# Dancing toy robot with lights

## Who it is for
- A consumer toy brand that has it made under contract. It is sold to parents as a gift for children of three and up.
- Switched on, it dances on two feet, plays a tune and flashes. A child wants to turn its arms and grab it while it moves.
- A cheap product: every extra part and minute of assembly counts.

## Volume
- 200,000 a year.

## What it must do
- Move both legs and both arms in one dance, at least one full cycle a second on fresh cells.
- Creep forward at 25 mm/s or more on a smooth table, on fresh cells.
- Light up on the face, body and both arms.
- Start when it is switched on; one switch stops everything.
- Let a child set each arm by hand over at least 200 degrees.
- Survive a limb being held while it dances.

## Limits
- At most 210 mm high, 190 mm wide and 140 mm deep with the arms forward, at any point of the dance.
- At most 450 g with cells.
- Stands on a 10 degree slope in every direction, on or off, however the arms are set.

## Power
- AA alkaline cells (IEC LR6, up to 14.5 mm across and 50.5 mm long), 4.5 V in all.
- About 1.6 W while dancing.

## Safety and use
- Indoors, on tables and hard floors.
- IEC 62115 for the electrics, including its short-circuit test and a battery cover whose fastener stays attached.
- Nothing a child can grip may break or come off under a pull of 66.8 N in any direction.

## Design

**What one motor has to do**

The power budget sets the size of the drive. At 4.5 V, 1.6 W is 356 mA. Three lamps at 20 mA and two eye LEDs at 15 mA take 90 mA, which leaves about 266 mA for motion and sound. That suits a flat 130 motor, rated at 250 mA. A second one for the arms, both lightly loaded, might still fit the budget, but it would need its own gear train, and nothing would keep the arms in step with the legs. So one motor works everything from one crankshaft with a crank at each end, half a turn apart.

Each crank pin carries a leg carrier whose slot slides on a post 20 mm above the shaft. With a throw of 2.8 mm the carrier rises and falls by 5.6 mm and rocks by asin(2.8/20) = 8 degrees each way. One leg lengthens while the other shortens, and with the hips 32.6 mm from the middle the torso leans atan(2.8/32.6) = 4.9 degrees to each side. The same pin drives the arm through a link and a 6.6 mm lever: asin(2.8/6.6) = 25 degrees each way.

**Feet that stay down**

Lifting a foot would need balance control, which a cheap toy cannot carry, so both feet stay on the floor on rollers. A foot fixed to its leg is simplest, but its rollers are 62 mm apart, and at 8 degrees one of them would lift by 62 × sin 8° = 9 mm. I let the foot pitch at the ankle between two coil springs, 11.5 mm ahead of and behind the axis. At 1.7 N/mm they give 2 × 1,700 × 0.0115² = 0.45 N m a radian for each foot. Both feet together right the body with 0.9, against an estimated 0.2 to 0.3 from its weight.

There is a price. At full swing the springs press back with 0.45 × 0.14 = 63 mN m, while half the toy's weight on the front roller's lever gives only 1.85 N × 25 mm = 46 mN m. One roller therefore lifts a little at the end of a stride. Softer springs would cure that and let the body sag further on a slope, so their rate stays open until both are tried.

A pawl lets each front roller turn forward only. The ankle is 56 mm below the post, so a half turn of the crank moves it 2 × 56 × sin 8° = 15.6 mm. The ratchet loses half a tooth on average, 1.2 mm, which leaves 14.4 mm a half turn, or 32 mm/s.

The cells lie in the back, 20.6 mm behind the centre, because that is where a door belongs. The motor sits 14.5 mm ahead of the centre and takes back a little of their moment. The rear rollers stand 37 mm behind the ankle and the front ones 25 mm ahead. With the rear ones at 33 mm I estimate that the toy would tip backward at about 8.5 degrees with both arms set right back. Its centre of mass is about 80 mm up, so each degree of slope takes it 1.4 mm back, and the sag of the springs adds 0.3 mm. The further 4 mm are therefore worth 4/1.7 = 2.35 degrees.

**Drive and clutch**

I estimate 15 mN m at the crank for the dance. At 4.5 V the motor runs free at about 6,800 rpm and stalls near 1.5 mN m. Four spur stages of 10 to 30 teeth give 81 to 1. At 60 per cent efficiency the motor sees 15/(81 × 0.6) = 0.31 mN m and turns at 5,400 rpm, so the crank makes 67 rpm. A worm needs fewer parts, but at about 30 per cent efficiency its best ratio, near 67 to 1, gives only 51 rpm. That misses one cycle a second.

Held fast, the motor could put 1.5 × 81 × 0.6 = 73 mN m into a child's grip and the last gears. The output gear is therefore loose on the shaft, and a 12 N spring presses its grooves onto six ridges with 30 degree ramps. The ramps alone give 12 N × 4.1 mm × tan 30° = 28 mN m. With friction I expect about 55, above the dance and below stall. At 55 mN m the last mesh carries 55/7.5 = 7.3 N, about 7.3/(2.4 × 0.5 × 0.3) = 20 MPa at the tooth roots, under a third of acetal's yield.

Outside the motor, all bearings are plain plastic. The shaft's 3.5 mm journals run in 3.65 mm bores, 2.4 mm long past the lead-in. With the whole toy's 3.7 N on one crank, the nearer bearing takes 3.7 × 31.9/21 = 5.6 N, or 5.6/(3.5 × 2.4) = 0.7 MPa.

**Arms a child can turn**

If the arm were fixed to its lever, every turn by hand would go into the link. Instead the shoulder closes over a hub and an O-ring, whose 1.5 mm cord is squeezed into 1.2 mm. A lug stops the arm after 250 degrees, before the lamp wires twist off. A second lug on the hub meets ribs in the chest 2 degrees past the dance's swing, so an arm forced past its swing loads the torso and spares the link.

**Where the electrics go**

Between the gear case and the battery bay 1.7 mm is left, enough for 0.9 mm wires but not for a 52 by 24 mm board. The board goes into the head, with the slide switch soldered to it and reached from behind, and the speaker above it. Five pairs of wires pass the neck in a comb with a slot for each. The arm pairs run on through the hubs, whose bore, 6.2 mm at its narrow end, passes a plug. The cells' plug and the speaker's fit only their own sockets. The other five share one pin-out, so a swap reverses no polarity, but only the motor's socket has a flyback diode. A motor in a lamp's socket could kill its transistor, so before release its plug must be made to fit no other socket.

The bare tails of the two lower battery contacts lie ahead of the fuse, and a pin could reach them past a leg. A rib stands between them. The door's screw has a waist that turns in a hole narrower than its thread, so it stays with the door.

**Moulding and putting together**

At 200,000 a year, a 40 second cycle is about 2,200 press hours for each cavity, so moulds pay for every plastic piece. Shells are ABS with walls of about 1.5 mm, 0.5 to 1.5 degrees of draft on most faces, and 3 degrees where cavity and core shut on each other at notches. Gears, cranks, carriers, struts and hubs are acetal, which runs well on steel and ABS. Visor and lenses are polycarbonate. The crankshaft is cold headed and the ankle pads are die-cut rubber. Motor, switch, speaker, contacts, pins and screws are bought.

The gearbox is built first, with cranks, links and carriers hung on it, and laid into the chest. Legs and arms go on while the back is open, and three screws close it. The head's rear takes speaker, board, headband and ear cups, then the neck, and the face closes over them with four screws. The owner opens only the battery door.

**Against the brief**

- Size: met. 185 mm high of 210; 168 mm wide of 190, over the shoulder pods through both leans; about 126 mm deep of 140, with a fist fully forward and a heel at the back of its stride.
- Mass: met. With 23 g alkaline cells it comes to about 380 g of the 450 allowed, though that is well over the 295 g I had budgeted.
- 4.5 V: met with three AA cells; at their largest they take 45.5 of the bay's 48 mm and leave 3.7 mm for the springs. 1.6 W: to be tested; I expect 350 mA.
- One cycle a second: 1.1 by calculation, to be tested with rollers that drag, since they use up part of that small margin.
- 25 mm/s: 32 by calculation with free rollers, to be tested with ones that drag, since the front tyre of the foot that pushes must hold against the other foot's drag. On tired cells it may fall below 20.
- Lights on face, body and both arms: met, with five lamps, two of them on the eyes' board.
- Tune: provided for by the speaker; its loudness is to be tested.
- One switch: met; it cuts the supply.
- Arms set by hand: met, 250 degrees against 200. The friction is to be tested.
- Held limb: to be tested, since the slip torque depends on grease.
- 10 degree slope: missed. Facing downhill it rolls away, since the pawls stop it only from rolling back. Against tipping I estimate 11 degrees through the dance, and about 10.8 backward with both arms set right back. Both are too close to 10, on an estimated centre of mass, to count as met: it has to be worked out from weighed parts, and the rear rollers moved back if it falls short. Before release the rollers must drag enough to hold the toy, at least 3.7 × sin 10° = 0.64 N in all, which costs some speed. How they are to drag, and whether the dance then keeps its pace, has to be worked out and tried; in the model they still run free.
- 66.8 N pull: to be tested. The legs and shoulders are the weak spots. Pulled outward at the foot, 48 mm below where it stops on the torso, the strut sees 66.8 × 48/73 = 44 MPa, about what ABS bears, so it is acetal, which yields near 65 MPa. Pulled forward or back, a leg that met nothing would lever on its post and put 66.8 × 65/20 = 217 N on the crank pin. The torso's opening therefore reaches only 10.4 mm forward and back. At full swing the strut comes to 9.7 mm there, and the play of the hip pin, 0.2 mm over 8, lets it go 44 × 0.2/8 = 1.1 mm further, so it meets the edge at about 9 degrees, before the crank pin is loaded hard. An opening of 11.5 mm would be out of its reach. The edge lies 25 mm above the pull and 44 mm below the hip. The pockets in the strut's front and back weaken it most that way, but it sees at most 66.8 × 25/40 = 42 MPa. The hip takes 66.8 × 25/44 = 38 N and the crank pin 38 × 4/20 = 8 N. Pulled in mid-swing, the leg first turns the crank against the clutch. At 55 mN m that puts 55/2.8 = 20 N on the pin, and 55/(2.8 × sin 20°) = 57 N where the strut meets the edge, some 20 degrees of crank short of full swing. The hip also lies 11 mm outside the carrier's plate and twists it against the head of the guide screw with 38 × 11 = 420 N mm. Whether that screw holds in ABS is for the test to show. Pulled sideways at the fist, some 70 mm from its axis, an arm levers on the far edge of the torso's collar, 10 mm past that axis, and pulls its hub with up to 66.8 × 80/10 = 534 N against ribs only 1.2 mm thick. Their strength has to be worked out, and they may have to be thicker.
- IEC 62115: provided for, to be tested.
- 200,000 a year: met for the moulding, at 2,200 press hours a cavity; the assembly still has to be timed.
- Cheap: not costed. The single motor helps; the many small mouldings do not.

design.py (build123d, millimetres) builds the pieces and their assembly, and ends with product, the parts list, where each made piece names the folder of its shop programs. Its other words: bodies: what moves as one, the first standing still; joins: how the copies of a body hold; joints: a tree, each at 0 in the pose drawn; stops: copies that meet at the end of a range; loops: pins that close a linkage; couples: gears, screws, belts and cables; followers: pushed along until they touch; rolls: how it runs on the floor; springs: their two ends; cables: drawn only; order: each copy with the way it comes from, and how far; show: about six seconds of the product at work; along: threaded on before the wire is fixed; bends: pressed aside as the other moves; yearly: how many are made in a year; spec: the ratings, loads, sizes and flows of such a product; drives: what moves each axis. Part 1 of 4:

FILE: design.py
"""Dancing toy robot with lights: one motor works both legs and both arms through a gearbox and two cranks."""

import math
from collections import namedtuple
from functools import cache

from build123d import *


# Head, torso and gearbox are dimensioned standing upright: x to the robot's left, y to its back, z from the floor.
# An outline of (u, v) points is a smooth curve; one of (u, v, r) points is a polygon with rounded corners.
# A name that ends in HALF is one side of a symmetric outline.

# Mouldings and screws
WALL = 1.5
DRAFT, DOME_DRAFT = 1, 1.5
SHUT_DRAFT = 3  # the edges of notches and slots, where cavity and core shut on each other
PORT_REACH = 16  # a seat that lies in a seam runs on so far outside its shell, and so out of the mould
BLEND, RIB_BLEND = 0.7, 0.4  # inside corners between walls, and the roots of ribs
GATE_FLAT = 0.6  # taken off a hidden edge, so the gate's vestige touches nothing
GAP = 0.1  # between pieces that lie in each other
LINE, LINE_DEPTH, BEVEL = 0.7, 0.4, 0.8  # panel lines and the flanks of raised panels
LIP_H, LIP_OUT, LIP_IN = 0.8, 0.75, 1.4  # stepped seam
SCREW_D, SCREW_L, PILOT, CLEAR = 2.3, 8, 1.85, 2.6  # tapping screw for plastics
BOSS_D, WELL_D, WELL_BOSS_D, SEAT = 5, 4.9, 7.4, 1.8
INLAY_FLANGE = 1  # behind a stud or a disc
PIVOT_D, PIVOT_BORE, PIVOT_SCREW_L = 4.4, 4.6, 6  # moulded pivots, each closed by a wafer-head screw
PIN_D, PIN_PRESS, PIN_RUN = 2, 1.95, 2.2  # steel pins and their holes

# Head
HEAD_HALF = [(0, 179.3), (15, 178.4), (24, 175.5), (32, 170.4), (38, 163.2), (41.8, 153.5), (43.2, 141.5), (41.7, 129), (38, 120.5), (32.5, 114.2), (24, 111.1), (12, 110.4), (0, 110.4)]
HEAD_CROWN = (0, 140, 3, 2.5, 2)
HEAD_DEPTH, HEAD_FULL = 30, 3
HEAD_SCREWS = [(31.5, 118.8), (-31.5, 118.8), (31.5, 164.8), (-31.5, 164.8)]
WELL_LAND_Y, WELL_LAND_W = 10.5, 4  # a well's mouth ends on a land where the skin is steep
FACE_BOSS_D = 5.6  # wide enough to run into the wall
VISOR_HALF = [(0, 163.7, 150), (23.3, 162, 7.5), (27, 151.8, 2.5), (32.8, 148.6, 4), (32.8, 135, 50), (31.2, 118.4, 13.5), (0, 116.4, 150)]
RIM_W, RIM_H, RIM_FLANGE, RIM_FLANGE_T = 2, 0.9, 0.9, 1.4
VISOR_TOP, VISOR_T, MASK_T, EYE_LENS_T = -0.3, 1.4, 1.2, 1.2  # layers under the skin
MASK_TOP = VISOR_TOP - VISOR_T - GAP / 2
EYE_LENS_TOP = MASK_TOP - MASK_T - GAP / 2
EYE_X, EYE_Z, EYE, EYE_STROKE, EYE_R, EYE_BAR = 13.8, 139, 16.6, 2.5, 4, 2
MASK_SCREW_X, MASK_SEAT_Y, MASK_EAR_T, RISER_Y = 37.4, -9, 2, -25
FACE_POSTS, FACE_POST_D, FACE_POST_BORE = [(s * x, z) for x, z in ((28.5, 130), (20.5, 157)) for s in (1, -1)], 4.2, 2.3  # back the visor against the head's rear
EYE_BOARD, EYE_BOARD_Y, EYE_SCREW_DZ = (38, 20), -16, 5.5
EYE_LED = (3.5, 2.8, 1.9)  # PLCC-2, one behind each eye
BOARD_T = 1.2
TEMPLE_X, TEMPLE_Z, TEMPLE_D = 36, 138, 4.6
BROW_X, BROW_Z, BROW_D, BROW_WALL = 23.2, 168.4, 6.4, 2.1
BROW_PANEL = [(19, 173.4, 0.8), (28.6, 169.6, 4), (28, 164.2, 2), (19.6, 164.8, 1)]
FOREHEAD_LINE = [(13.6, 176.5), (13.6, 166.5), (11.8, 164.8), (11.8, 162)]
FOREHEAD_SLOTS, FOREHEAD_SLOT = (165.6, 169.1, 172.6), (12.4, 1.7)
CHIN_LINE = [(12.7, 118), (12.7, 111.6)]
EAR_Z, EAR_D, EAR_SEAT_X, EAR_H = 141.4, 25, 41.7, 9.9
EAR_LEG_W, EAR_LEG_T, EAR_LEG_L, EAR_FOOT, EAR_FOOT_T = 8, 1.4, WALL + 0.8, 1.5, 1.3
BAND_T, BAND_W = 2, 6
BAND_TABS, BAND_TAB_W, BAND_TAB_Y = (0.08, 0.175, 0.825, 0.92), 6, (-1.5, -2.8)  # shares of the way round the head
CREST_HALF = [(9.6, 184.7, 1.2), (18.6, 173, 0)]
CREST_FRONT_Y, CREST_REAR_Y = -12, 17
TAIL_W, TAIL_Z, TAIL_T = 22, 140, 2.4
TAIL_SLOTS, TAIL_SLOT = [148.4 + 4.8 * k for k in range(5)], (12, 2)
SWITCH_Z, SWITCH_TRAVEL, SWITCH_H, SWITCH_LEVER = 130.5, 4, 8, (4, 3, 4)
SWITCH_PIN_PITCH, SWITCH_PIN_HOLE = 4.7, 1.6
SWITCH_PANEL, SWITCH_FLOOR_Y, KNOB = (30, 13.4), 27.4, (8, 5.6)
SLIDER_Y = SWITCH_FLOOR_Y - 2.7
MAIN_BOARD, MAIN_SCREW_X = (52, 24), 22
MAIN_BOARD_Y = SLIDER_Y - GAP - SWITCH_H
Connector = namedtuple("Connector", "poles pitch hole width below above height plugged")  # below and above the row of pins
ZH2 = Connector(2, 1.5, 0.73, 4.5, 2.2, 1.3, 4.5, 5.6)  # JST ZH, B2B-ZR
ZH3 = Connector(3, 1.5, 0.73, 6, 2.2, 1.3, 4.5, 5.6)  # JST ZH, B3B-ZR
PH2 = Connector(2, 2, 0.75, 5.9, 2.8, 1.7, 6, 8)  # JST PH, B2B-PH-K
SOCKETS = {"speaker": ZH3, "left arm": ZH2, "cells": PH2, "belly": ZH2, "motor": ZH2, "right arm": ZH2, "eyes": ZH2}  # from the robot's left
SOCKET_PITCH, SOCKET_DZ = 6.4, -7.6
SOCKET_X = {name: (len(SOCKETS) // 2 - k) * SOCKET_PITCH for k, name in enumerate(SOCKETS)}
END_PIN = {name: kind.pitch * (kind.poles - 1) / 2 for name, kind in SOCKETS.items()}  # from the socket's middle
WIRE_D, EYE_PADS, EYE_PAD_PITCH, EYE_PAD_HOLE = 0.9, (-8, -7.4), 2.5, 1  # 30 AWG
SPEAKER_D, SPEAKER_Y, SPEAKER_Z = 28, 16.5, 158.6
NECK_W, NECK_DEPTH, NECK_FLANGE_W, NECK_Z = 16, 14, 22, (112.3, 114.2)

# Torso
TORSO_HALF = [(0, 110.1), (12, 110.1), (23, 110.2), (30, 111.3), (34.3, 110.4), (37.2, 105.5), (39, 96), (39.9, 84), (40.4, 68), (39.5, 58.5), (36.2, 50.8), (30, 43.4), (24, 38.6), (14, 34.2), (0, 32.9)]
CHEST_CROWN, CHEST_DEPTH, CHEST_FULL = (0, 82, 3, 3, 2), 31, 2.9
BACK_CROWN, BACK_DEPTH, BACK_FULL = (0, 75.2, 27.5, 31.5, 7), 30, 2.3
PANEL_H, FLANK_H, FRAME_H = 0.7, 1.3, 2
SIDE_PANEL = [(30.4, 116, 0), (29.5, 94, 60), (23.5, 73, 40), (17.3, 63.8, 1), (19.7, 50, 1.5), (26, 45, 0), (47, 45, 0), (47, 116, 0)]
FLANK = [(37.6, 82.2, 1), (37.6, 62, 20), (33.5, 50, 0), (47, 50, 0), (47, 82.2, 0)]
FLANK_Y = -16.6  # the flank ends in a square step
BIB_HALF = [(25.3, 108.4, 0), (24.3, 92, 50), (17.5, 65.1, 21.5)]
CHEST_PANEL_HALF = [(21.6, 110, 0), (18.4, 86.2, 0.6), (11, 83.5, 0)]
HIP_BAND = [(22.5, 47.6, 1.5), (28, 47.6, 2), (36, 39, 0), (30, 26, 0), (11, 26, 0), (11, 40, 0), (18.5, 42.5, 3)]
BELLY_FRAME_HALF = [(9.6, 55.8, 2.5), (15, 27, 0)]
BELLY_LENS_HALF, BELLY_LENS_T, BELLY_LENS_Y = [(6.2, 51.1, 2.6), (11.2, 34.8, 2.6)], 1.6, -17
BELLY_LEDGE_W, BELLY_LEDGE_Z = 20, 35.4  # the ledge behind the lens's lower edge is open downward
LAMP_WELL_HALF, LAMP_WELL_Y, BELLY_LED_Z = [(5.7, 47.3, 1.8), (9.4, 35.8, 1.8)], -9.2, 42
VENT_X, VENT_ZS, VENT = 33.8, (82.8, 87.3, 91.8), (5.4, 2.6)
DOME_Z, DOME_D, DOME_RING_D, DOME_RING_Y = 85, 18.4, 30, -32.8
DOME_SEAT_Y, DOME_FLANGE = DOME_RING_Y + 2.2, 1.1
DISC_X, DISC_Z, DISC_D, DISC_WALL = 28.2, 61.2, 13.6, 2.9
BACK_FLANK = [(28.5, 82.2, 1), (28.5, 51, 3), (31, 47.6, 0), (47, 47.6, 0), (47, 82.2, 0)]
BACK_SHOULDER = [(30.4, 116, 0), (31, 104, 2), (35, 99, 2), (28.5, 91, 4), (26.5, 80, 0), (47, 80, 0), (47, 116, 0)]
BACK_HIP_HALF = [(0, 41, 0), (17, 41, 3), (24.5, 45.4, 1), (36, 37, 0), (30, 26, 0)]
BACK_YOKE_LINE = [(7.6, 106.2), (29, 106.2), (29, 104), (25.6, 101)]
BACK_TAB_HALF = [(6.2, 107.2, 1.5), (6.6, 104.6, 0.4)]  # shallow recess above the bay
TORSO_SCREWS, CROTCH_SCREW = [(11.6, 99.1), (-11.6, 99.1)], (0, 35.1)  # the upper two lie under the cells
CROTCH_WELL_D = 4.6  # leaves a wall under the door's screw
COLLAR_D, COLLAR_X, COLLAR_RING_D, COLLAR_RING_X = 20, 43.2, 25, 40.4
LEG_PORT, LEG_PORT_Y = [(18.6, 28, 0), (18.6, 41, 0), (33, 53.5, 0), (43, 53.5, 0), (43, 28, 0)], 10.4  # its front and back stop a pulled leg a degree past its swing
THIGH_PORT, THIGH_PORT_Y = [(33, 50, 0), (43, 50, 0), (43, 61, 0), (33, 61, 0)], 8.2
PORT_FLARE = 0.17  # both openings are this much wider at the seam, so the strut's corners stop on their leaning edges
COMB_Y, COMB_PITCH, COMB_SLOT = (-1, -4.1), 2.2, 1

# Cell bay for three IEC LR6 (AA) cells
CELL_D, CELL_L, CELL_PITCH, CELL_Y = 14.3, 50.3, 15.5, 20.6
BAY_W, BAY_Z, BAY_FLOOR_Y, BAY_WALL = 48, (47.3, 103.8), 13.2, 1.5
DOOR_T, DOOR_TAB_W, NOTCH_Z = 1.6, 5, 67
CONTACT_T, CONTACT_W, CONTACT_H, CONTACT_SLOT = 0.4, 12, 13.5, 1.1
TAG_SLOT, CONTACT_TAIL, LANCE, LANCE_CATCH = 1, (4.4, 10), (1.8, 6), 0.4  # each contact's tail passes the bay's floor, and its lance springs out under it
BARRIER_X, BARRIER = 4.1, ((2.2, 1, 46.3, 47.8), (13, 1.25, 46.1, 51.2))  # rib between the lower tails: y, thickness, lower and upper edge at tip and root
CONTACT_INSET, DIMPLE_D, DIMPLE_H = 0.05, 1.6, 1.4  # from the bay's end; the dimple meets a plus pole or centres a spring
CELL_SPRING_D, CELL_SPRING_WIRE = 5.5, 0.5
CELL_SPRING_L = BAY_Z[1] - BAY_Z[0] - 2 * (CONTACT_INSET + CONTACT_T) - DIMPLE_H - CELL_L
LATCH_W, LATCH_Z, LATCH_FLOOR_Y = 12, (42.2, 46.1), 19
DOOR_SCREW_Z, DOOR_SEAT_Y, DOOR_SCREW_L, DOOR_SCREW_WAIST = 39.9, 24.6, 10, (1.6, 3.6)  # the waist keeps the screw in the door

# Gearbox: four stages of 10 to 30 teeth, 81 to 1
MODULE, PINION_TEETH, WHEEL_TEETH, SHIFT, BACKLASH = 0.5, 10, 30, 0.3, 0.1
CENTRES = MODULE * (PINION_TEETH + WHEEL_TEETH) / 2
STAGE = WHEEL_TEETH / PINION_TEETH
WHEEL_W, PINION_W, GEAR_STEP, FIRST_WHEEL_X, GEAR_BORE = 2, 3.2, 2.7, 11.5, 2.1
GEAR_PIN_L, GEAR_PIN_X = 16, -1
CRANK_AT, MOTOR_AT, SECOND_SHAFT_ANGLE = (0, 58), (-14.5, 86.5), -71
MOTOR_X, MOTOR_D, MOTOR_FLATS, MOTOR_L, MOTOR_BOSS_D = 7.9, 20.1, 15.1, 25, 6.1  # flat 130 motor
MOTOR_TAG_Y, MOTOR_TAG_X, MOTOR_TAG_H, MOTOR_SEAT_L = 4.2, MOTOR_X - MOTOR_L + 2.5, 9.6, 4
CASE = [(10, 48, 9.8), (10, 89, 4), (3, 95.6, 4), (-26.2, 95.6, 5), (-26.2, 70, 10), (-17.5, 52.3, 4), (-5, 48, 12)]
CASE_X, CASE_WALL = 15.3, 1.4
CASE_SCREWS, CASE_DOWELS = [(-14.8, 55.6), (6.2, 83), (-0.6, 91.8)], [(7, 74.5), (-22.3, 68.6)]
DOWEL_D, DOWEL_L, DOWEL_BOSS_D = 2, 2.5, 4.2
WORKS_SCREW, WORKS_LUG_Y = (0, 99.6), -7.4  # holds the gearbox in the chest
SHAFT_L, SHAFT_D, JOURNAL_D, SHAFT_FLAT, SHAFT_COLLAR_D, SHAFT_COLLAR_X = 32.8, 4, 3.5, 1.15, 6.4, (4, 5.5)
BEARING_D, BEARING_X = 3.65, (9, 11.7)
OUTPUT_X, OUTPUT_W, OUTPUT_HUB_D, CLUTCH_X, CLUTCH_D, CLUTCH_RECESS_D = 3.1, 2.4, 13, 3, 10, 10.4
CLUTCH_TEETH, CLUTCH_TOOTH, CLUTCH_RAMP = 6, 0.5, 30
CLUTCH_SPRING_X, CLUTCH_SPRING_L, CLUTCH_SPRING_D, CLUTCH_SPRING_WIRE = -6, 6.6, 6, 0.7
WASHER, CLIP = (4.3, 9, 0.8), (3.2, 7, 0.6)  # ISO 7089 M4 and DIN 6799 3.2: inside, outside, thickness
THROW, GUIDE_RISE, LEVER = 2.8, 20, 6.6
CRANK_D, CRANK_HUB_D, CRANK_HUB_X, CRANK_PRESS = 11.4, 6.4, BEARING_X[1] + 0.2, 0.06
CRANK_X, LINK_X, CARRIER_X, PIVOT_END_X = (15.6, 17.6), (17.8, 19.8), (20, 22.8), 23.1
LINK_W, LINK_BOW, THRUST_D = 4.4, 4.3, 7.4

# Legs and feet
HIP_X, HIP_Z = 32.6, 82
ANKLE_Z, ANKLE_IN, ANKLE_X = 22, 4.1, -2.5  # inward of the hip; from the foot's middle
ANKLE_ROLL, ANKLE_PITCH = 7, 10.7  # degrees
ANKLE_SLOT, ANKLE_SLOT_Y = (-5.55, 6), 6.9  # its edges are the ankle's stops
STRUT_W, STRUT_T, STRUT_END_Z, HIP_PIN_L = 8.4, 8, 17.8, 12
CROSS, CROSS_WELL, CROSS_TOP_Z, CROSS_FLOOR_T = (12.6, HIP_PIN_L), (9.8, 8.4), 24.3, 1.5
CROSS_ARM_W, CROSS_ARM_Z = 6, (19, 20.8)
TRUNNION_D, TRUNNION_X, TRUNNION_SEAT, CHEEK = 3.8, (8.8, 10.8), 4.05, (1.4, 11)  # from the foot's middle
STRUT_HEAD, HIP_ROOF, HIP_PLAY = (7.4, 4.6), (2.8, 4), (7.1, 8.2)  # the strut stops on the edges of the torso's opening, inward and outward
FOOT_HALF = [(0, 47), (6, 46.4), (12, 44.2), (21, 29.1), (24, 0), (21.5, -19.5), (13.5, -30.6), (0, -34)]  # long enough to stand on 10 degrees in mid-stride
FOOT_CROWN, FOOT_Z, FOOT_TOP_Z = (-2, 0, 2, 2.5, 2), 1.4, 29.6
FOOT_COLLAR = ((-1.5, 21, 13.5, 14.2), (-3.5, 42, 9.4, 10.2))  # x, z and the two half axes at its root and top
FOOT_COLLAR_Z, FOOT_COLLAR_SLOPE = 35.3, 24
FOOT_LINE = [(24, -13.6), (17, -15.4), (11, -12.4), (9.4, -8)]
SOLE_T, SOLE_SCREW_X, SOLE_SEAT_Z = 1.4, 16, 4
PAD, PAD_T, PAD_Z = (9.7, 7), 3, 15.4  # spans its well, with room to bulge fore and aft; the strut squeezes it by 0.6, which keeps it upright sideways
ANKLE_SPRING_D, ANKLE_SPRING_WIRE, ANKLE_SPRING_Y = 5.7, 0.6, 11.5  # one ahead of the ankle and one behind it
TOWER_W, TOWER_Z = 13, 11.5
ROLLER_D, ROLLER_W, ROLLER_YS, AXLE_L, AXLE_SEAT_X = 9, 14, (-25, 37), 22, 9.3
RATCHET_D, RATCHET_W, RATCHET_TEETH, RATCHET_TOOTH, TYRE_BORE = 8, 3, 12, 0.8, 6.4
PAWL_AT, PAWL_D, PAWL_W, PAWL_L = (ROLLER_YS[0] + 8.4, 9), 2.4, 2.4, 7
PAWL_X = -ROLLER_W / 2 + RATCHET_W / 2

# Arms: the shoulder about its axis, the forearm from the elbow with its reach s along -y
SHOULDER_Z, SHOULDER_X, BALL_X, BALL_R = 96, 43.5, 53.4, 14.2
ARM_WALL, END_WALL = 1.6, 1.8
HUB_D, HUB_NECK_D, HUB_BORE, HUB_BEARING_X, HUB_RIB_T = 12, 10, 6.8, 24.2, 1.2  # the bore passes a lamp's plug
HUB_FLANGE_X, HUB_FLANGE_D, HUB_LUG = (47.9, 51.5), 16, (11, 5)
SWING_LUG_X, SWING_LUG, SWING_PLAY, SWING_RIB_Y, SWING_RIB_T = (26.4, 32.6), (11, 4), 2, -7.6, 2.2  # play in degrees
ORING_D, ORING_CORD, ORING_X, STOP_RIB_Z = 10, 1.5, 45.6, 8.5
PAULDRON = [(46.8, -1, 0), (50.5, -0.5, 0), (55.3, 1.2, 0), (55.3, 5.6, 0), (62, 7.6, 12), (70, 5.5, 0), (70, 18, 0), (46.8, 18, 0)]
FIN_Z, FIN = 9.3, [(50.4, 0), (50.6, 6), (51.4, 9.6), (56, 12), (61.5, 8.4), (65.5, 3.6), (65.5, 0)]
CUFF_X, CUFF_D, CUFF_Z = 56.4, 19.4, -14.4
SHOULDER_SCREW, SHOULDER_PEG = (56.5, -3), (55.9, 18)
POD_X, POD_Z, POD_REAR, POD_FRONT = 71.2, 18.6, 13, 6
POD = [(7.5, 9), (10.4, 1.5), (8.2, -6.4), (0.8, -10.7), (-7, -7.8), (-10.3, -0.6), (-7.2, 6.4), (0.2, 10)]
POD_LENS_D, POD_FLANGE, POD_FLOOR_Y, POD_LED_Y = 13.4, 1.1, -2.6, 4.4
ELBOW_X, ELBOW_Z, ELBOW_D, ELBOW_BEND = 58.7, -19.4, 12, 22
ELBOW_NECK, ELBOW_SEAT_T, ELBOW_S = (9, 1.6), 3.2, 6.6
TONGUE, TONGUE_S, TONGUE_RIB_S = (8.8, 5), (10, 22.8), (20.6, 22.2)  # square at its root and tip, and held at both
SHOULDER_LINE = [(64, -4.4), (59.6, -6.4), (59.6, -8.2), (51, -9.4)]
SHIELD = [(69.5, 1.5), (75.2, 6), (78.8, 14), (79.7, 22.5), (78.3, 31.5), (74.6, 40), (70.6, 43.6), (65.6, 39.6), (60, 33), (55.2, 26.5), (54.2, 19.5), (57.4, 12.4), (64.6, 7)]
SHIELD_ROOM = [(69.8, 3.8), (74.2, 7.6), (77.2, 14.4), (78.1, 22.5), (76.7, 31.1), (73.4, 38.4), (70.2, 40.8), (66.2, 37.8), (61.2, 31.9), (56.7, 25.8), (55.8, 19.8), (58.6, 13.5), (65.3, 8.5)]
SHIELD_CROWN, SHIELD_H, SHIELD_FULL = (66.5, -20, 1, 1.5, 2), {1: 15.8, -1: 14.6}, {1: 2.05, -1: 2.5}
SHIELD_LINE, SHIELD_DENTS = [(73, -23.5), (69, -21), (64, -22), (64, -28), (64.8, -33)], [(60.8, -26), (68, -27.5)]
BARREL_X, BARREL_R, BARREL_S = 60.9, 9, 29
HAND_X, HAND_S, HAND_Z, HAND_H = (62.6, 72), (31.2, 45.5), -4.2, 10.1
FINGER_X, FINGER_T, FINGER_H, FINGER_R, FINGER_S, FINGER_TURN = 66.6, 4, 4.2, 10.5, 44, 82
THUMB_S, THUMB_Z = (35, 40), 13.6
ARM_DISC_D, ARM_DISC_X, ARM_DISC_S = 12.4, (75, 80.4), 21
FOREARM_SCREW, FOREARM_DOWELS = (66, -20), [(71.5, -11.5), (72.4, -32.5)]
HAND_LINE = [(66, -30.2), (71, -30.4), (72.6, -33), (72.6, -40)]

LEAN = math.degrees(math.atan(THROW / HIP_X))
ARM_TILT = {1: 13.5, -1: 29.5}


# ---------------------------------------------------------------- features


def tan(degrees):
    return math.tan(math.radians(degrees))


def polar(r, degrees, at=(0, 0)):
    return at[0] + r * math.cos(math.radians(degrees)), at[1] + r * math.sin(math.radians(degrees))


def crossing(a, ra, b, rb):
    """The point ra from a and rb from b, left of the way from a to b."""
    d = math.dist(a, b)
    return polar(ra, heading(a, b) + math.degrees(math.acos((ra**2 + d**2 - rb**2) / (2 * ra * d))), a)


def heading(a, b):
    return math.degrees(math.atan2(b[1] - a[1], b[0] - a[0]))


def level(axis, h):
    """The sketch plane across an axis: (y, z) across X, (x, z) across Y, (x, y) across Z."""
    return {"X": Plane.YZ.offset(h), "Y": Plane.XZ.offset(-h), "Z": Plane.XY.offset(h)}[axis]


def flipped(points):
    return [(-p[0], *p[1:]) for p in reversed(points)]


def whole(half):
    return [*half, *flipped([p for p in half if p[0]])]


def both(points):
    return points, flipped(points)


def span(u0, u1, v0, v1, r=0):
    return [(u0, v0, r), (u1, v0, r), (u1, v1, r), (u0, v1, r)]


def rect(u, v, w, h, r=0):
    return span(u - w / 2, u + w / 2, v - h / 2, v + h / 2, r)


def obround(u, v, w, h):
    return rect(u, v, w, h, min(w, h) / 2 - 0.1)


def stroke(path, width=LINE):
    """The outline of a panel line along a path."""
    points = [Vector(*p) for p in path]
    ways = [(b - a).normalized() for a, b in zip(points, points[1:])]
    mitres = [(a + b) / (1 + a.dot(b)) for a, b in zip([ways[0], *ways], [*ways, ways[-1]])]
    sides = [[(p.X - k * m.Y * width / 2, p.Y + k * m.X * width / 2, 0) for p, m in zip(points, mitres)] for k in (1, -1)]
    return sides[0] + sides[1][::-1]


def turning(points):
    return math.copysign(1, sum(a[0] * b[1] - b[0] * a[1] for a, b in zip(points, [*points[1:], points[0]])))


def stations(points, count=40):
    """Even steps along a smooth outline, each with its outward normal."""
    curve, way = Edge.make_spline([Vector(*p) for p in points], periodic=True), turning(points)
    return [(curve @ (k / count), (curve % (k / count)).cross(Vector(0, 0, way))) for k in range(count)]


def closed(points):
    return Face(Wire([Edge.make_spline(points, periodic=True, parameters=list(range(len(points) + 1)))]))


def figure(points, grow=0):
    """The face inside an outline, grown all round."""
    if len(points[0]) == 2:
        ring = [p + n * grow for p, n in stations(points)]
        return Face(Wire([Edge.make_three_point_arc(a, b, c) for a, b, c in zip(ring[::2], ring[1::2], [*ring[2::2], ring[0]])]))
    way, corners = turning(points), []
    for a, b, c in zip([points[-1], *points], points, [*points[1:], points[0]]):
        before, after = Vector(b[0] - a[0], b[1] - a[1]).normalized(), Vector(c[0] - b[0], c[1] - b[1]).normalized()
        turn = math.atan2(before.cross(after).Z, before.dot(after))
        at = Vector(b[0], b[1]) + (before + after).cross(Vector(0, 0, way)) * (grow / (1 + before.dot(after)))
        r = max(b[2] + grow * math.copysign(1, turn * way), 0.1) if b[2] else 0
        reach = r * math.tan(abs(turn) / 2)
        corners.append((at - before * reach, at + (after - before).normalized() * r * (1 / math.cos(turn / 2) - 1), at + after * reach) if r else (at,))
    edges = []
    for corner, following in zip(corners, [*corners[1:], corners[0]]):
        if len(corner) > 1:
            edges.append(Edge.make_three_point_arc(*corner))
        edges.append(Edge.make_line(corner[-1], following[0]))
    return Face(Wire(edges))


def prism(axis, points, h0, h1, draft=DRAFT, grow=0):
    """An outline extruded along an axis from h0, narrowing toward h1 by its draft."""
    with BuildPart() as part:
        foot = level(axis, h0) * figure(points, grow)
        if draft:
            loft([foot, level(axis, h1) * figure(points, grow - abs(h1 - h0) * tan(draft))], ruled=True)
        else:
            extrude(foot, abs(h1 - h0), level(axis, h1).origin - level(axis, h0).origin)
    return part.part


def peg(axis, at, d, h0, h1, draft=DRAFT):
    """A boss or a cored hole along an axis: d across at h0, narrowing toward h1 by its draft."""
    with BuildPart() as part:
        with BuildSketch(level(axis, h0)):
            with Locations(at):
                Circle(d / 2)
        with BuildSketch(level(axis, h1)):
            with Locations(at):
                Circle(d / 2 - abs(h1 - h0) * tan(draft))
        loft(ruled=True)
    return part.part


def block(x0, x1, y0, y1, z0, z1):
    return Solid.make_box(abs(x1 - x0), abs(y1 - y0), abs(z1 - z0), Plane((min(x0, x1), min(y0, y1), min(z0, z1))))


def dome(axis, rim, crown, base, top, full, grow=0):
    """A smooth swelling along an axis from a rim at base to a flat crown (u, v, half sizes, fullness) at top; full: 2 round, 3 plump."""
    u, v, a, b, square = crown
    way, middle, crown_grow = math.copysign(1, top - base), Vector(u, v), grow / 2 if a > 5 else 0
    depth, ring = abs(top - base) + grow, stations(rim)
    rays = [(p - middle).normalized() for p, _ in ring]
    inner = [middle + r / (abs(r.X / (a + crown_grow)) ** square + abs(r.Y / (b + crown_grow)) ** square) ** (1 / square) for r in rays]
    sections = []
    for k in range(13):
        c, s = max(math.cos(k * math.pi / 24), 0), math.sin(k * math.pi / 24)
        f, g = (w / (c**full + s**full) ** (1 / full) for w in (c, s))
        lean = grow - g * abs(top - base) * tan(DOME_DRAFT)
        sections.append(level(axis, base + way * g * depth) * closed([q + (p + n * lean - q) * f for (p, n), q in zip(ring, inner)]))
    with BuildPart() as part:
        loft(sections)
    return part.part


def swelling(rim, crown, deep, full):
    """The height of a dome over a point."""
    u, v, a, b, square = crown
    ring = [p - Vector(u, v) for p, _ in stations(rim, 360)]
    reaches = [(p.normalized().X, p.normalized().Y, p.length) for p in ring]

    def height(x, z):
        r = math.hypot(x - u, z - v) or GAP
        i, k, reach = max(reaches, key=lambda ray: ray[0] * (x - u) + ray[1] * (z - v))
        flat, g = (abs(i / a) ** square + abs(k / b) ** square) ** (-1 / square), 0
        for _ in range(2):
            g = (1 - min(max((r - flat) / (reach - g * deep * tan(DOME_DRAFT) - flat), 0), 1) ** full) ** (1 / full)
        return g * deep

    return height


def draped(height, side, points, low, high, bevel, wider=0):
    """An outline carried through a shell along y; from low to high off the skin its wall leans in by twice the bevel."""

    def ring(grow, y):
        edges = figure(points, grow + wider).outer_wire().edges()
        counts = [max(2, math.ceil(edge.length / 6)) for edge in edges]
        rows = [[edge @ (k / n) for k in range(n + 1)] for edge, n in zip(edges, counts)]
        return Wire([Edge.make_spline([Vector(p.X, side * y(p), p.Y) for p in row], parameters=list(range(len(row)))) for row in rows])

    skin = lambda p: max(height(p.X, p.Y), 4)
    rings = [ring(1.2 * bevel, lambda p: 0), ring(bevel, lambda p: skin(p) + low), ring(-bevel, lambda p: skin(p) + high), ring(-1.5 * bevel, lambda p: 36)]
    return Solid.make_loft(rings, ruled=True)


def dents(height, side, outlines, off=0):
    """Tools for panel lines and shallow recesses with sloping flanks."""
    return [draped(height, side, outline, off - LINE_DEPTH - 0.2, off + 0.15, -0.25) for outline in outlines]


def lathed(points, axis=Axis.Z, plane=Plane.XZ, arc=360):
    """A profile revolved about an axis; a point with a third value is the middle of an arc."""
    with BuildPart() as part:
        with BuildSketch(plane):
            with BuildLine():
                ring = [*points, points[0]]
                for k, p in enumerate(points):
                    if len(p) == 2 and len(ring[k + 1]) == 2:
                        Line(p, ring[k + 1])
                    elif len(p) == 2:
                        ThreePointArc(p, ring[k + 1][:2], ring[k + 2])
            make_face()
        revolve(axis=axis, revolution_arc=arc)
    return part.part


def coned(profile, k=0):
    """A profile for a round body that is parted along its axis: its flat faces lean 3 degrees. k: which value runs along the axis."""
    way, points = turning(profile) * (1 - 2 * k), [list(p) for p in profile]
    for i in range(len(profile)):
        a, b = profile[i - 1], profile[i]
        if a[k] == b[k] and len(a) == len(b) == 2:
            inner, outer = sorted((a[1 - k], b[1 - k]))
            for j in (i - 1, i):
                points[j][k] -= math.copysign(tan(3), way * (b[1 - k] - a[1 - k])) * (profile[j][1 - k] - (inner or min(outer / 2, HUB_NECK_D / 2)))
    ring = []
    for a, b in zip(points, [*points[1:], points[0]]):
        tips = [p[k] for p in (a, b) if p[1 - k] == 0]
        ring += [tuple(a), (tips[0], 0.5)[:: 1 - 2 * k]] if len(tips) == 1 else [tuple(a)]  # a small flat in place of a tip
    return ring


def patch(skin, tools, less=()):
    """The part of a skin that lies within the tools: a raised panel, a lens or a flange."""
    with BuildPart() as tool:
        add(tools)
        if less:
            add(less, mode=Mode.SUBTRACT)
        add(skin, mode=Mode.INTERSECT)
    return tool.part


def carving(tools, floor):
    """What the tools take from a shell down to a lower skin: lines and shallow recesses."""
    with BuildPart() as tool:
        add(tools)
        add(floor, mode=Mode.SUBTRACT)
    return tool.part


def seam_ring(rim, outer, inner, h, breaks):
    """The lip or the rebate of a stepped seam, ahead of the parting plane."""
    with BuildPart() as ring:
        with BuildSketch(level("Y", 0)):
            add(figure(rim, -outer))
            add([figure(rim, -inner), *map(figure, breaks)], mode=Mode.SUBTRACT)
        extrude(amount=h)
    return ring.part


def seam(rim, side, breaks):
    if side > 0:
        return seam_ring(rim, LIP_OUT, LIP_IN, LIP_H, breaks(0.3))
    return seam_ring(rim, LIP_OUT - GAP / 2, WALL + 0.6, LIP_H + 0.2, breaks(0))


def notch(points, h0, h1):
    """A notch along y in a shell's rim: the outline is its floor at h1, and it widens toward its mouth at h0."""
    return prism("Y", points, h1, h0, -SHUT_DRAFT)


def screw_way(axis, at, h0, way, depth=40):
    """The clearance hole through a seat that starts at h0, and the well above it."""
    return [peg(axis, at, CLEAR, h0 - way * 2, h0 + way * (SEAT + 1), 0), peg(axis, at, WELL_D, h0 + way * SEAT, h0 + way * depth, -0.6)]


def pilot(axis, at, h0, h1):
    return peg(axis, at, PILOT, h0, h1, 0.6)


def seat_on(skin, x, z):
    """Where an inlay sits in a front skin: its place, with z forward and x level along the skin, and the skin's slope there."""
    point, normal = min(skin.solid().find_intersection_points(Axis((x, -60, z), (0, 1, 0))), key=lambda hit: hit[0].Y)
    return Plane(point, x_dir=(normal.Z, 0, -normal.X), z_dir=(0, -1, 0)).location, round(math.degrees(math.acos(-normal.Y)))


def slanted(d, slope, low, high, draft=0):
    """A slice of a round inlay that lies on a slope but is drawn along z: d across, from low to high off the skin."""
    with BuildPart() as part:
        for h in (low, high):
            with BuildSketch(Plane(Pos(0, 0, h / math.cos(math.radians(slope))) * Rot(-slope, 0, 0))):
                Circle(d / 2 - (h - low) * tan(draft))
        loft(ruled=True)
    return part.part


def gate_flat(reach):
    """What the flat for a gate takes from an edge that reaches so far along x."""
    return block(reach - GATE_FLAT, reach + 1, -30, 30, -30, 30)


def inlay_flange(d, slope, wall):
    """Lies behind the wall; it is gated on its flat."""
    with BuildPart() as flange:
        add(slanted(d + 2 * INLAY_FLANGE, slope, -wall - 0.9, -wall + 0.05))
        add(gate_flat(d / 2 + INLAY_FLANGE), mode=Mode.SUBTRACT)
    return flange.part


def inlay_seat(place, slope, d, wall=WALL):
    """The hole for an inlay, and the flat that its flange is cemented to."""
    return [place * slanted(d + 2 * GAP, slope, -wall - 0.3, 1), place * slanted(d + 2.9, slope, -wall - 8, -wall + 0.1, 1)]


def opposite(piece):
    with BuildPart() as part:
        add(mirror(piece, about=Plane.YZ, mode=Mode.PRIVATE))
    return part.part


# ---------------------------------------------------------------- head
HEAD, VISOR = whole(HEAD_HALF), whole(VISOR_HALF)
HEAD_HEIGHT = swelling(HEAD, HEAD_CROWN, HEAD_DEPTH, HEAD_FULL)


@cache
def head_skin(side, grow=0):
    """side: -1 the front, 1 the rear."""
    return dome("Y", HEAD, HEAD_CROWN, 0, side * HEAD_DEPTH, HEAD_FULL, grow)


def window(grow, draft=DRAFT):
    """The visor's outline through the face."""
    return prism("Y", VISOR, -12, -36, draft, grow + 12 * tan(draft))


def band_tabs(out0, out1, wide=BAND_TAB_W):
    """The headband's tabs, from out0 to out1 off the head's outline."""
    ring = stations(HEAD, 200)
    spots = [(p, n, n.cross(Vector(0, 0, wide / 2))) for p, n in (ring[round(share * 200)] for share in BAND_TABS)]
    return [[(q.X, q.Y, 0) for q in (p + n * out0 - t, p + n * out0 + t, p + n * out1 + t, p + n * out1 - t)] for p, n, t in spots]


def head_seam_breaks(more):
    return [*both(rect(EAR_SEAT_X, EAR_Z, 9, EAR_D + 6 + 2 * more)), rect(0, NECK_Z[0], NECK_FLANGE_W + 1 + 2 * more, 8)]


def head_ports(side):
    """Notches in the seam for the neck, the ear cups' legs and the headband's tabs."""
    legs = [rect(s * (EAR_SEAT_X - 1), EAR_Z + k * ((EAR_D - EAR_LEG_T) / 2 - 0.5), 5, EAR_LEG_T + 1) for s in (1, -1) for k in (1, -1)]
    return [
        notch(rect(0, NECK_Z[0] - 1, NECK_W, 4.4), 0, side * (NECK_DEPTH / 2 + GAP)),
        *[notch(leg, 0, side * (EAR_LEG_W / 2 + GAP)) for leg in legs],
        *[notch(tab, 0, BAND_TAB_Y[1] - GAP) for tab in band_tabs(-2.5, 0.6, BAND_TAB_W + 0.2) if side < 0],
    ]


def head_body(side, grow=0):
    """Half of the head, with a flat for each ear cup."""
    with BuildPart() as body:
        add(head_skin(side, grow))
        add([prism("Y", flat, 0, side * 20, -0.7) for flat in both(span(EAR_SEAT_X + grow, 50, 120, 165))], mode=Mode.SUBTRACT)
    return body.part


@cache
def brow_seat(s):
    return seat_on(head_skin(-1), s * BROW_X, BROW_Z)


def make_head_front():
    lines = [*both(stroke(FOREHEAD_LINE)), *both(stroke(CHIN_LINE)), *both(BROW_PANEL), *[obround(0, z, *FOREHEAD_SLOT) for z in FOREHEAD_SLOTS]]
    temples = [*both(obround(TEMPLE_X - 2, TEMPLE_Z, TEMPLE_D + 4, TEMPLE_D))]
    with BuildPart() as room:
        add(head_body(-1, -WALL))
        add([peg("Y", at, FACE_BOSS_D, 0, -HEAD_DEPTH, -DRAFT) for at in HEAD_SCREWS], mode=Mode.SUBTRACT)
        add([peg("Y", (s * MASK_SCREW_X, EYE_Z), FACE_BOSS_D, MASK_SEAT_Y, -HEAD_DEPTH, -0.6) for s in (1, -1)], mode=Mode.SUBTRACT)
    with BuildPart() as shell:
        add(head_body(-1))
        add(carving(dents(HEAD_HEIGHT, -1, lines + temples), head_skin(-1, -LINE_DEPTH)), mode=Mode.SUBTRACT)
        rivets = [seat_on(head_skin(-1), s * TEMPLE_X, TEMPLE_Z) for s in (1, -1)]  # mock ones
        add([place * slanted(TEMPLE_D - 0.6, slope, -0.9, 0, 25) for place, slope in rivets])
        add([place * slanted(0.9, slope, -0.3, 0.2, -30) for place, slope in rivets], mode=Mode.SUBTRACT)
        add(room.part, mode=Mode.SUBTRACT)
        brow_seats = [tool for s in (1, -1) for tool in inlay_seat(*brow_seat(s), BROW_D, BROW_WALL)]
        pilots = [pilot("Y", at, 0, -9) for at in HEAD_SCREWS] + [pilot("Y", (s * MASK_SCREW_X, EYE_Z), MASK_SEAT_Y, MASK_SEAT_Y - 7.2) for s in (1, -1)]
        add([window(0), *brow_seats, seam(HEAD, -1, head_seam_breaks), *head_ports(-1), *pilots], mode=Mode.SUBTRACT)
    return shell.part


def face_posts(side):
    """Tubes on the eye mask (-1) and in the head's rear (1), which meet end to end: each post with its bore."""
    start, end = min(side * GAP, 0), side * (HEAD_DEPTH + 2)
    return [(peg("Y", at, FACE_POST_D, start, end, -0.5), peg("Y", at, FACE_POST_BORE, start, end, 0.5)) for at in FACE_POSTS]


def well_lands():
    """Open the mouths of the screw wells outward, where they would leave the skin in a feather edge."""
    ways = [(at, polar(WELL_D, heading((0, HEAD_CROWN[1]), at), at)) for at in HEAD_SCREWS]
    return [prism("Y", stroke(way, WELL_LAND_W), WELL_LAND_Y, HEAD_DEPTH, -DRAFT) for way in ways]


def sound_slots():
    return [prism("Y", obround(0, z, *TAIL_SLOT), 20, 36, -DRAFT) for z in TAIL_SLOTS]


def switch_recess(grow=0):
    return prism("Y", whole([(8.4, SWITCH_Z + 3.7, 1), (10.4, SWITCH_Z - 3.7, 1)]), SWITCH_FLOOR_Y - grow, 33, -8, grow)


def make_head_rear():
    w, h = (size / 2 for size in SWITCH_PANEL)
    panel = whole([(LINE / 2, TAIL_Z + 1, 0), (LINE / 2, SWITCH_Z + h, 0), (w, SWITCH_Z + h, 3), (w, SWITCH_Z - h, 3)])  # with a line up to the headband
    posts, bores = zip(*face_posts(1))
    with BuildPart() as room:
        add(head_body(1, -WALL))
        add([*[peg("Y", at, WELL_BOSS_D, 0, HEAD_DEPTH, -DRAFT) for at in HEAD_SCREWS], switch_recess(1.6), speaker_ring()], mode=Mode.SUBTRACT)
        fillet(room.edges(Select.NEW), BLEND)
        add([*[peg("Y", (s * MAIN_SCREW_X, SWITCH_Z), BOSS_D, MAIN_BOARD_Y, HEAD_DEPTH, -DRAFT) for s in (1, -1)], *posts], mode=Mode.SUBTRACT)
        fillet(room.edges(Select.NEW), RIB_BLEND)
        add(patch(head_skin(1, -WALL), bores))
    with BuildPart() as shell:
        add(head_body(1))
        add(carving(dents(HEAD_HEIGHT, 1, [panel]), head_skin(1, -LINE_DEPTH)), mode=Mode.SUBTRACT)
        add(room.part, mode=Mode.SUBTRACT)
        add(seam(HEAD, 1, head_seam_breaks))
        add([*head_ports(1), switch_recess(), *sound_slots(), *well_lands()], mode=Mode.SUBTRACT)
        knob_slot = prism("Y", obround(0, SWITCH_Z, KNOB[0] + SWITCH_TRAVEL + 1.1, KNOB[1] + 0.4), 24, 29, 0)
        screw_ways = [tool for at in HEAD_SCREWS for tool in screw_way("Y", at, 0, 1)]
        pilots = [pilot("Y", (s * MAIN_SCREW_X, SWITCH_Z), MAIN_BOARD_Y, MAIN_BOARD_Y + 8.5) for s in (1, -1)]
        add([knob_slot, *screw_ways, *pilots], mode=Mode.SUBTRACT)
    return shell.part


def speaker_ring():
    r = SPEAKER_D / 2
    section = [(r + 1.2, SPEAKER_Y - 1.4), (r + 1.45, HEAD_DEPTH), (r - 1.05, HEAD_DEPTH), (r - 0.8, SPEAKER_Y), (r + 0.15, SPEAKER_Y), (r + 0.2, SPEAKER_Y - 1.4)]
    return Pos(0, 0, SPEAKER_Z) * lathed(section, Axis.Y, Plane.XY)


def layer(top, thick, tool, less=()):
    """A sheet that follows the face at a depth under its skin."""
    return carving(patch(head_skin(-1, top), tool, less), head_skin(-1, top - thick))


def make_visor_rim():
    back, gate_pad = -WALL - GAP / 2, block(20, 40, -35, -5, EYE_Z, EYE_Z + 4)
    with BuildPart() as rim:
        add(patch(head_skin(-1, RIM_H), window(-GAP)))
        add(patch(head_skin(-1, back), window(RIM_FLANGE)))
        add(draped(HEAD_HEIGHT, -1, VISOR, -7, -1, -1.4, 0.6) + gate_pad, mode=Mode.INTERSECT)  # squares the flange's edge
        add(head_skin(-1, back - RIM_FLANGE_T), mode=Mode.SUBTRACT)
        add(patch(head_skin(-1, VISOR_TOP + GAP / 2), window(-GAP - 1)), mode=Mode.SUBTRACT)  # rebate for the visor
        add(draped(HEAD_HEIGHT, -1, VISOR, -0.8, 2, -0.6, 0.3 - RIM_W), mode=Mode.SUBTRACT)
    return rim.part


def make_visor():
    with BuildPart() as visor:
        add(layer(VISOR_TOP, VISOR_T, window(-2 * GAP - 1)))
        split(bisect_by=level("X", VISOR_HALF[4][0] - GAP - 1 - GATE_FLAT), keep=Keep.BOTTOM)  # the gate's flat, under the rim's lip
    return visor.part


def eye_shapes(grow):
    """Two square rings, each split by a level bar."""
    with BuildPart() as eyes:
        with BuildSketch(level("Y", -20)):
            with Locations((EYE_X, EYE_Z), (-EYE_X, EYE_Z)):
                RectangleRounded(EYE + 2 * grow, EYE + 2 * grow, EYE_R + grow)
                RectangleRounded(EYE - 2 * (EYE_STROKE + grow), EYE - 2 * (EYE_STROKE + grow), EYE_R - EYE_STROKE - grow, mode=Mode.SUBTRACT)
                Rectangle(EYE + 2, EYE_BAR - 2 * grow, mode=Mode.SUBTRACT)
        extrude(amount=13)
    return eyes.part


MASK_EDGE_X = VISOR_HALF[4][0] - 1.35
EYE_SCREWS = [(0, EYE_Z + k * EYE_SCREW_DZ) for k in (1, -1)]


def riser_x(y):
    """The outer face of the riser between the mask and an ear. It leans, since the parting runs along it."""
    return MASK_EDGE_X + (y - RISER_Y) * tan(SHUT_DRAFT)


def make_eye_mask():
    ear_y, edge = MASK_SEAT_Y + MASK_EAR_T, riser_x(MASK_SEAT_Y)
    with BuildPart() as riser:
        loft([level("Y", y) * figure(span(riser_x(y) - WALL, riser_x(y), EYE_Z - w, EYE_Z + w)) for y, w in ((ear_y, 3.6), (-30, 3.85))], ruled=True)
    with BuildPart() as mask:
        add(layer(MASK_TOP, MASK_T, window(-1.45)))
        bosses = [peg("Y", at, BOSS_D, EYE_BOARD_Y, -32, -DRAFT) for at in EYE_SCREWS]
        add(patch(head_skin(-1, MASK_TOP - MASK_T / 2), [riser.part, opposite(riser.part), *bosses, *[post - bore for post, bore in face_posts(-1)]]))
        add([prism("Y", ear, ear_y, MASK_SEAT_Y, 0) for ear in both([(edge - 0.6, EYE_Z - 3.4, 0), (MASK_SCREW_X + 2.3, EYE_Z - 3.4, 2), (MASK_SCREW_X + 2.3, EYE_Z + 3.4, 2), (edge - 0.6, EYE_Z + 3.4, 0)])])
        add(eye_shapes(0), mode=Mode.SUBTRACT)
        add([peg("Y", (s * MASK_SCREW_X, EYE_Z), CLEAR, ear_y, MASK_SEAT_Y, 0) for s in (1, -1)], mode=Mode.SUBTRACT)
        add([pilot("Y", at, EYE_BOARD_Y, EYE_BOARD_Y - 10) for at in EYE_SCREWS], mode=Mode.SUBTRACT)
    return mask.part


def make_eye_lens():
    with BuildPart() as lens:
        add(layer(EYE_LENS_TOP, EYE_LENS_T, prism("Y", rect(0, EYE_Z, 2 * EYE_X + EYE + 3, EYE + 4, 4), -20, -33, 0)))
        add(layer(MASK_TOP - GAP, MASK_T + EYE_LENS_T / 2, eye_shapes(-GAP)))
        add([peg("Y", at, BOSS_D + 0.7, -20, -33, 0) for at in EYE_SCREWS], mode=Mode.SUBTRACT)
    return lens.part


def make_brow_stud():
    slope = brow_seat(1)[1]
    with BuildPart() as stud:
        add(slanted(BROW_D, slope, -BROW_WALL, 0.2, 2))
        add(inlay_flange(BROW_D, slope, BROW_WALL))
    return stud.part

def tail_outline(grow=0):
    return prism("Y", span(-TAIL_W / 2, TAIL_W / 2, TAIL_Z, 190, 3), 34, BAND_W / 2, -DRAFT, grow)


def crest_core():
    """The hollow under the crest, formed by a side core."""
    return prism("Z", span(-7.6, 7.6, CREST_FRONT_Y + 3.2, 4.5, 1), 182, 100, -DRAFT)


def make_headband():
    crest, half = whole(CREST_HALF), BAND_W / 2
    with BuildPart() as tail:
        loft([level("Y", half) * figure(crest), level("Y", CREST_REAR_Y) * figure(whole([(8, 178.6, 1.2), (10.3, 173, 0)]))], ruled=True)
        add(patch(head_skin(1, TAIL_T), tail_outline()))
        add(head_skin(1, 3 * GAP), mode=Mode.SUBTRACT)
        add(sound_slots(), mode=Mode.SUBTRACT)
    with BuildPart() as band:
        add([prism("Y", crest, half, 0, 0), prism("Y", crest, 0, CREST_FRONT_Y)])
        add(prism("Y", crest, CREST_FRONT_Y - 1, CREST_FRONT_Y + 1.6, 8, -2), mode=Mode.SUBTRACT)  # the crest's sunk front
        add(patch(prism("Y", HEAD, -half, half, 0, GAP + BAND_T), block(-50, 50, -9, 9, EAR_Z + EAR_D / 2 + 0.3, 190)))
        add([prism("Y", HEAD, 0, half, -1, GAP), prism("Y", HEAD, 0, CREST_FRONT_Y - 2, -0.6, GAP)], mode=Mode.SUBTRACT)
        add([prism("Y", tab, *BAND_TAB_Y, 0) for tab in band_tabs(-WALL - 1, 1)])
        add([prism("Y", tab, BAND_TAB_Y[0], BAND_TAB_Y[0] - 3, 0) for tab in band_tabs(-WALL - 1.8, -WALL - 0.4)])
        add(tail.part)
        add(crest_core(), mode=Mode.SUBTRACT)
    return band.part


def make_ear_cup():
    r = EAR_D / 2
    outside = [(r, 0), (r - 0.1, 1.6), (r - 1, 4.2, 0), (9.6, 6.3), (9.2, 6.3), (9.2, 6.9), (9.1, 8.3), (8.3, 8.9), (7.8, 8.9), (7.6, EAR_H - 0.3), (7.2, EAR_H), (5.6, EAR_H), (5.2, EAR_H - 0.5), (0, EAR_H - 0.5)]
    inside = [(0, EAR_H - 2.1), (6.4, EAR_H - 2.1), (7.6, 5.6), (r - 2.3, 3.4, 0), (r - EAR_LEG_T - 0.1, 0)]
    low, bore = -EAR_LEG_L - EAR_FOOT_T, r - EAR_LEG_T - 0.1
    legs = [(bore, 0), (r, 0), (r, -EAR_LEG_L), (r + EAR_FOOT, -EAR_LEG_L), (r + EAR_FOOT, low), (bore + 0.1, low)]  # their feet lie behind the head's wall
    with BuildPart() as cup:
        add(lathed(outside + inside))
        with BuildSketch(Plane.XY.offset(2.6), mode=Mode.PRIVATE) as flutes:
            with PolarLocations(r, 6, 30):
                SlotOverall(8, 2.6, rotation=90)
        add(carving(extrude(flutes.sketch, 5, mode=Mode.PRIVATE), lathed([(0, 2), (r - 0.5, 2), (r - 1.4, 4, 0), (9.3, 5.9), (0, 5.9)])), mode=Mode.SUBTRACT)
        add(patch(lathed(legs), prism("Z", rect(0, 0, EAR_LEG_W, 2 * EAR_D), 0, low)))
    return cup.part


def make_switch_slider():
    with BuildPart() as slider:
        with BuildSketch():
            RectangleRounded(KNOB[0] + 2 * SWITCH_TRAVEL + 2, KNOB[1] + 2.4, 1)
        extrude(amount=1)
        with BuildSketch(Plane.XY.offset(1)):
            SlotOverall(*KNOB)
        extrude(amount=4.6, taper=DRAFT)
        fillet(slider.faces().sort_by(Axis.Z)[-1].edges(), 1)
        add(prism("Z", rect(0, 0, SWITCH_LEVER[0] + 0.3, SWITCH_LEVER[1] + 0.3), 0, SWITCH_LEVER[2] + 0.1), mode=Mode.SUBTRACT)
    return slider.part


def make_main_board():
    with BuildPart() as board:
        with BuildSketch():
            RectangleRounded(*MAIN_BOARD, 2)
            with GridLocations(2 * MAIN_SCREW_X, 0, 2, 1):
                Circle(CLEAR / 2, mode=Mode.SUBTRACT)
            with GridLocations(SWITCH_PIN_PITCH, 0, 3, 1):
                Circle(SWITCH_PIN_HOLE / 2, mode=Mode.SUBTRACT)
            for name, kind in SOCKETS.items():
                with Locations((SOCKET_X[name], SOCKET_DZ)), GridLocations(kind.pitch, 0, kind.poles, 1):
                    Circle(kind.hole / 2, mode=Mode.SUBTRACT)
        extrude(amount=BOARD_T)
    return board.part


def make_eye_board():
    with BuildPart() as board:
        with BuildSketch():
            RectangleRounded(*EYE_BOARD, 2)
            with GridLocations(0, 2 * EYE_SCREW_DZ, 1, 2):
                Circle(CLEAR / 2, mode=Mode.SUBTRACT)
            with Locations(EYE_PADS), GridLocations(EYE_PAD_PITCH, 0, 2, 1):
                Circle(EYE_PAD_HOLE / 2, mode=Mode.SUBTRACT)
        extrude(amount=BOARD_T)
    return board.part


# ---------------------------------------------------------------- torso
TORSO, BELLY_LENS = whole(TORSO_HALF), whole(BELLY_LENS_HALF)
BAY_MID, BAY_L = sum(BAY_Z) / 2, BAY_Z[1] - BAY_Z[0]
DOOR_Y = BACK_DEPTH - DOOR_T - GAP
TORSO_HEIGHT = {-1: swelling(TORSO, CHEST_CROWN, CHEST_DEPTH, CHEST_FULL), 1: swelling(TORSO, BACK_CROWN, BACK_DEPTH, BACK_FULL)}


@cache
def torso_skin(side, grow=0):
    """side: -1 the chest, 1 the back."""
    if side < 0:
        return dome("Y", TORSO, CHEST_CROWN, 0, -CHEST_DEPTH, CHEST_FULL, grow)
    start = len(TORSO_HALF) - 1 if grow == -WALL else 0  # the inside starts at the crotch, under the screw's well
    return dome("Y", TORSO[start:] + TORSO[:start], BACK_CROWN, 0, BACK_DEPTH, BACK_FULL, grow)


def relief(side, height, outlines, less=()):
    """Raised panels on the torso."""
    return patch(torso_skin(side, height), [draped(TORSO_HEIGHT[side], side, outline, -0.4, 1.3 * height + 0.4, BEVEL) for outline in outlines], less)


def about_shoulder(profile, side, s=1):
    """Half of a round feature on the shoulder axis; profile: (x, radius)."""
    return Pos(0, 0, SHOULDER_Z) * Rot(90 + 90 * side, 0, 0) * lathed([(s * p[0], *p[1:]) for p in coned(profile)], Axis.X, Plane.XZ, 180)


def rounded_about_shoulder(profile, side, s):
    """The same with radii; profile: (x, radius, the corner's radius)."""
    with BuildPart() as body:
        add(about_shoulder([p[:2] for p in profile], side, s))
        for x, reach, r in [p for p in profile if p[2]]:
            fillet(min(body.edges().filter_by(GeomType.CIRCLE), key=lambda edge: math.hypot(edge.arc_center.X - s * x, edge.radius - reach)), r)
    return body.part


def collars(side):
    r, ring = COLLAR_D / 2, COLLAR_RING_D / 2
    profile = [(33, 0, 0), (33, ring, 0), (COLLAR_RING_X, ring, 1.4), (COLLAR_RING_X, r, BLEND), (COLLAR_X, r, 0.3), (COLLAR_X, 0, 0)]
    return [rounded_about_shoulder(profile, side, s) for s in (1, -1)]


def off_the_seam(edge):
    return edge.bounding_box().size.Y > GAP / 10 or abs(edge.center().Y) > GAP


def torso_ports(side):
    """The neck's bore, the hubs' bearings and the legs' openings."""
    bore, inside = HUB_D / 2 + 0.15, COLLAR_D / 2 - WALL
    saddle = HUB_NECK_D / 2 + 0.15
    hub = [(HUB_BEARING_X - 1, 0, 0), (HUB_BEARING_X - 1, saddle, 0), (31, saddle, 0), (31, inside, 0), (COLLAR_X - 2.3, inside, BLEND), (COLLAR_X - 2.1, bore, 0), (COLLAR_X + PORT_REACH, bore, 0), (COLLAR_X + PORT_REACH, 0, 0)]
    return [
        prism("Y", span(WALL - NECK_W / 2, NECK_W / 2 - WALL, 106, NECK_Z[1] + 1), 0, side * (NECK_DEPTH / 2 - WALL), SHUT_DRAFT),
        *[prism("Y", mouth, 0, side * 1.5, 20) for mouth in both(rect(HUB_BEARING_X + HUB_RIB_T / 2, SHOULDER_Z, 4, 2 * saddle + 0.6))],  # lead-ins
        *[rounded_about_shoulder(hub, side, s) for s in (1, -1)],
        *[prism("Y", port, -side, side * LEG_PORT_Y, SHUT_DRAFT, PORT_FLARE) for port in both(LEG_PORT)],
        *[prism("Y", port, -side, side * THIGH_PORT_Y, SHUT_DRAFT, PORT_FLARE) for port in both(THIGH_PORT)],
    ]


def neck(side):
    half = [(NECK_FLANGE_W / 2, NECK_Z[1], 0), (NECK_FLANGE_W / 2, NECK_Z[0], 0), (NECK_W / 2, NECK_Z[0], 0), (NECK_W / 2, 108.8, 0)]
    return prism("Y", whole(half), 0, side * NECK_DEPTH / 2)


def hub_ribs(side):
    return [prism("Y", rib, 0, side * 32, -0.6) for rib in both(span(HUB_BEARING_X, HUB_BEARING_X + HUB_RIB_T, SHOULDER_Z - 6.6, SHOULDER_Z + 7.2))]


def swing_stops():
    """Ribs above and below each hub's lug. Just past the dance's swing they take a hand's force on the arm, and spare the link."""
    swings = [heading((0, SHOULDER_Z), crossing((0, SHOULDER_Z), LEVER, CRANK_AT, LINK_L + k * THROW)) + k * SWING_PLAY for k in (1, -1)]
    low, high = [SHOULDER_Z - polar(SWING_LUG[0], swing)[1] - k * polar(SWING_LUG[1] / 2, swing)[0] for k, swing in zip((1, -1), swings)]
    x0, x1, t = HUB_BEARING_X - 0.2, HUB_BEARING_X + HUB_RIB_T + 0.2, SWING_RIB_T
    channel = [(x0, low - t, WALL), (42, low - t, 0), (42, low, 0), (x1, low, 1.2), (x1, high, 1.2), (42, high, 0), (42, high + t, 0), (x0, high + t, WALL)]
    return [prism("Y", outline, SWING_RIB_Y, -32, -0.6) for outline in both(channel)]


def wire_comb():
    """Holds each pair of wires in the chest's half of the neck, away from the seam."""
    z, wall = NECK_Z[0] - 1.4, 0.5 - NECK_DEPTH / 2
    with BuildPart() as comb:
        add(prism("Y", rect(0, z, NECK_W - WALL, 1.2), COMB_Y[0], wall, -DRAFT))
        add([prism("Y", rect(k * COMB_PITCH, z, COMB_SLOT + GAP, 3), *COMB_Y) for k in range(-2, 3)], mode=Mode.SUBTRACT)
    return comb.part


def torso_seam_breaks(more):
    return [*both(span(30, 50, SHOULDER_Z - 13.5 - more, SHOULDER_Z + 13 + more)), *both(span(16.6 - more, 50, 20, THIGH_PORT[2][1] + 2.5 + more)), rect(0, 110, NECK_W + 2 + 2 * more, 8), rect(*CROTCH_SCREW, 9 + 2 * more, 9)]


@cache
def disc_seat(s):
    return seat_on(torso_skin(-1, PANEL_H), s * DISC_X, DISC_Z)


def lamp_well(grow=0):
    with BuildPart() as well:
        add(prism("Y", whole(LAMP_WELL_HALF), LAMP_WELL_Y + grow, -32, -0.6, grow))
        if not grow:
            fillet(well.faces().sort_by(Axis.Y)[-1].edges(), BLEND)
    return well.part
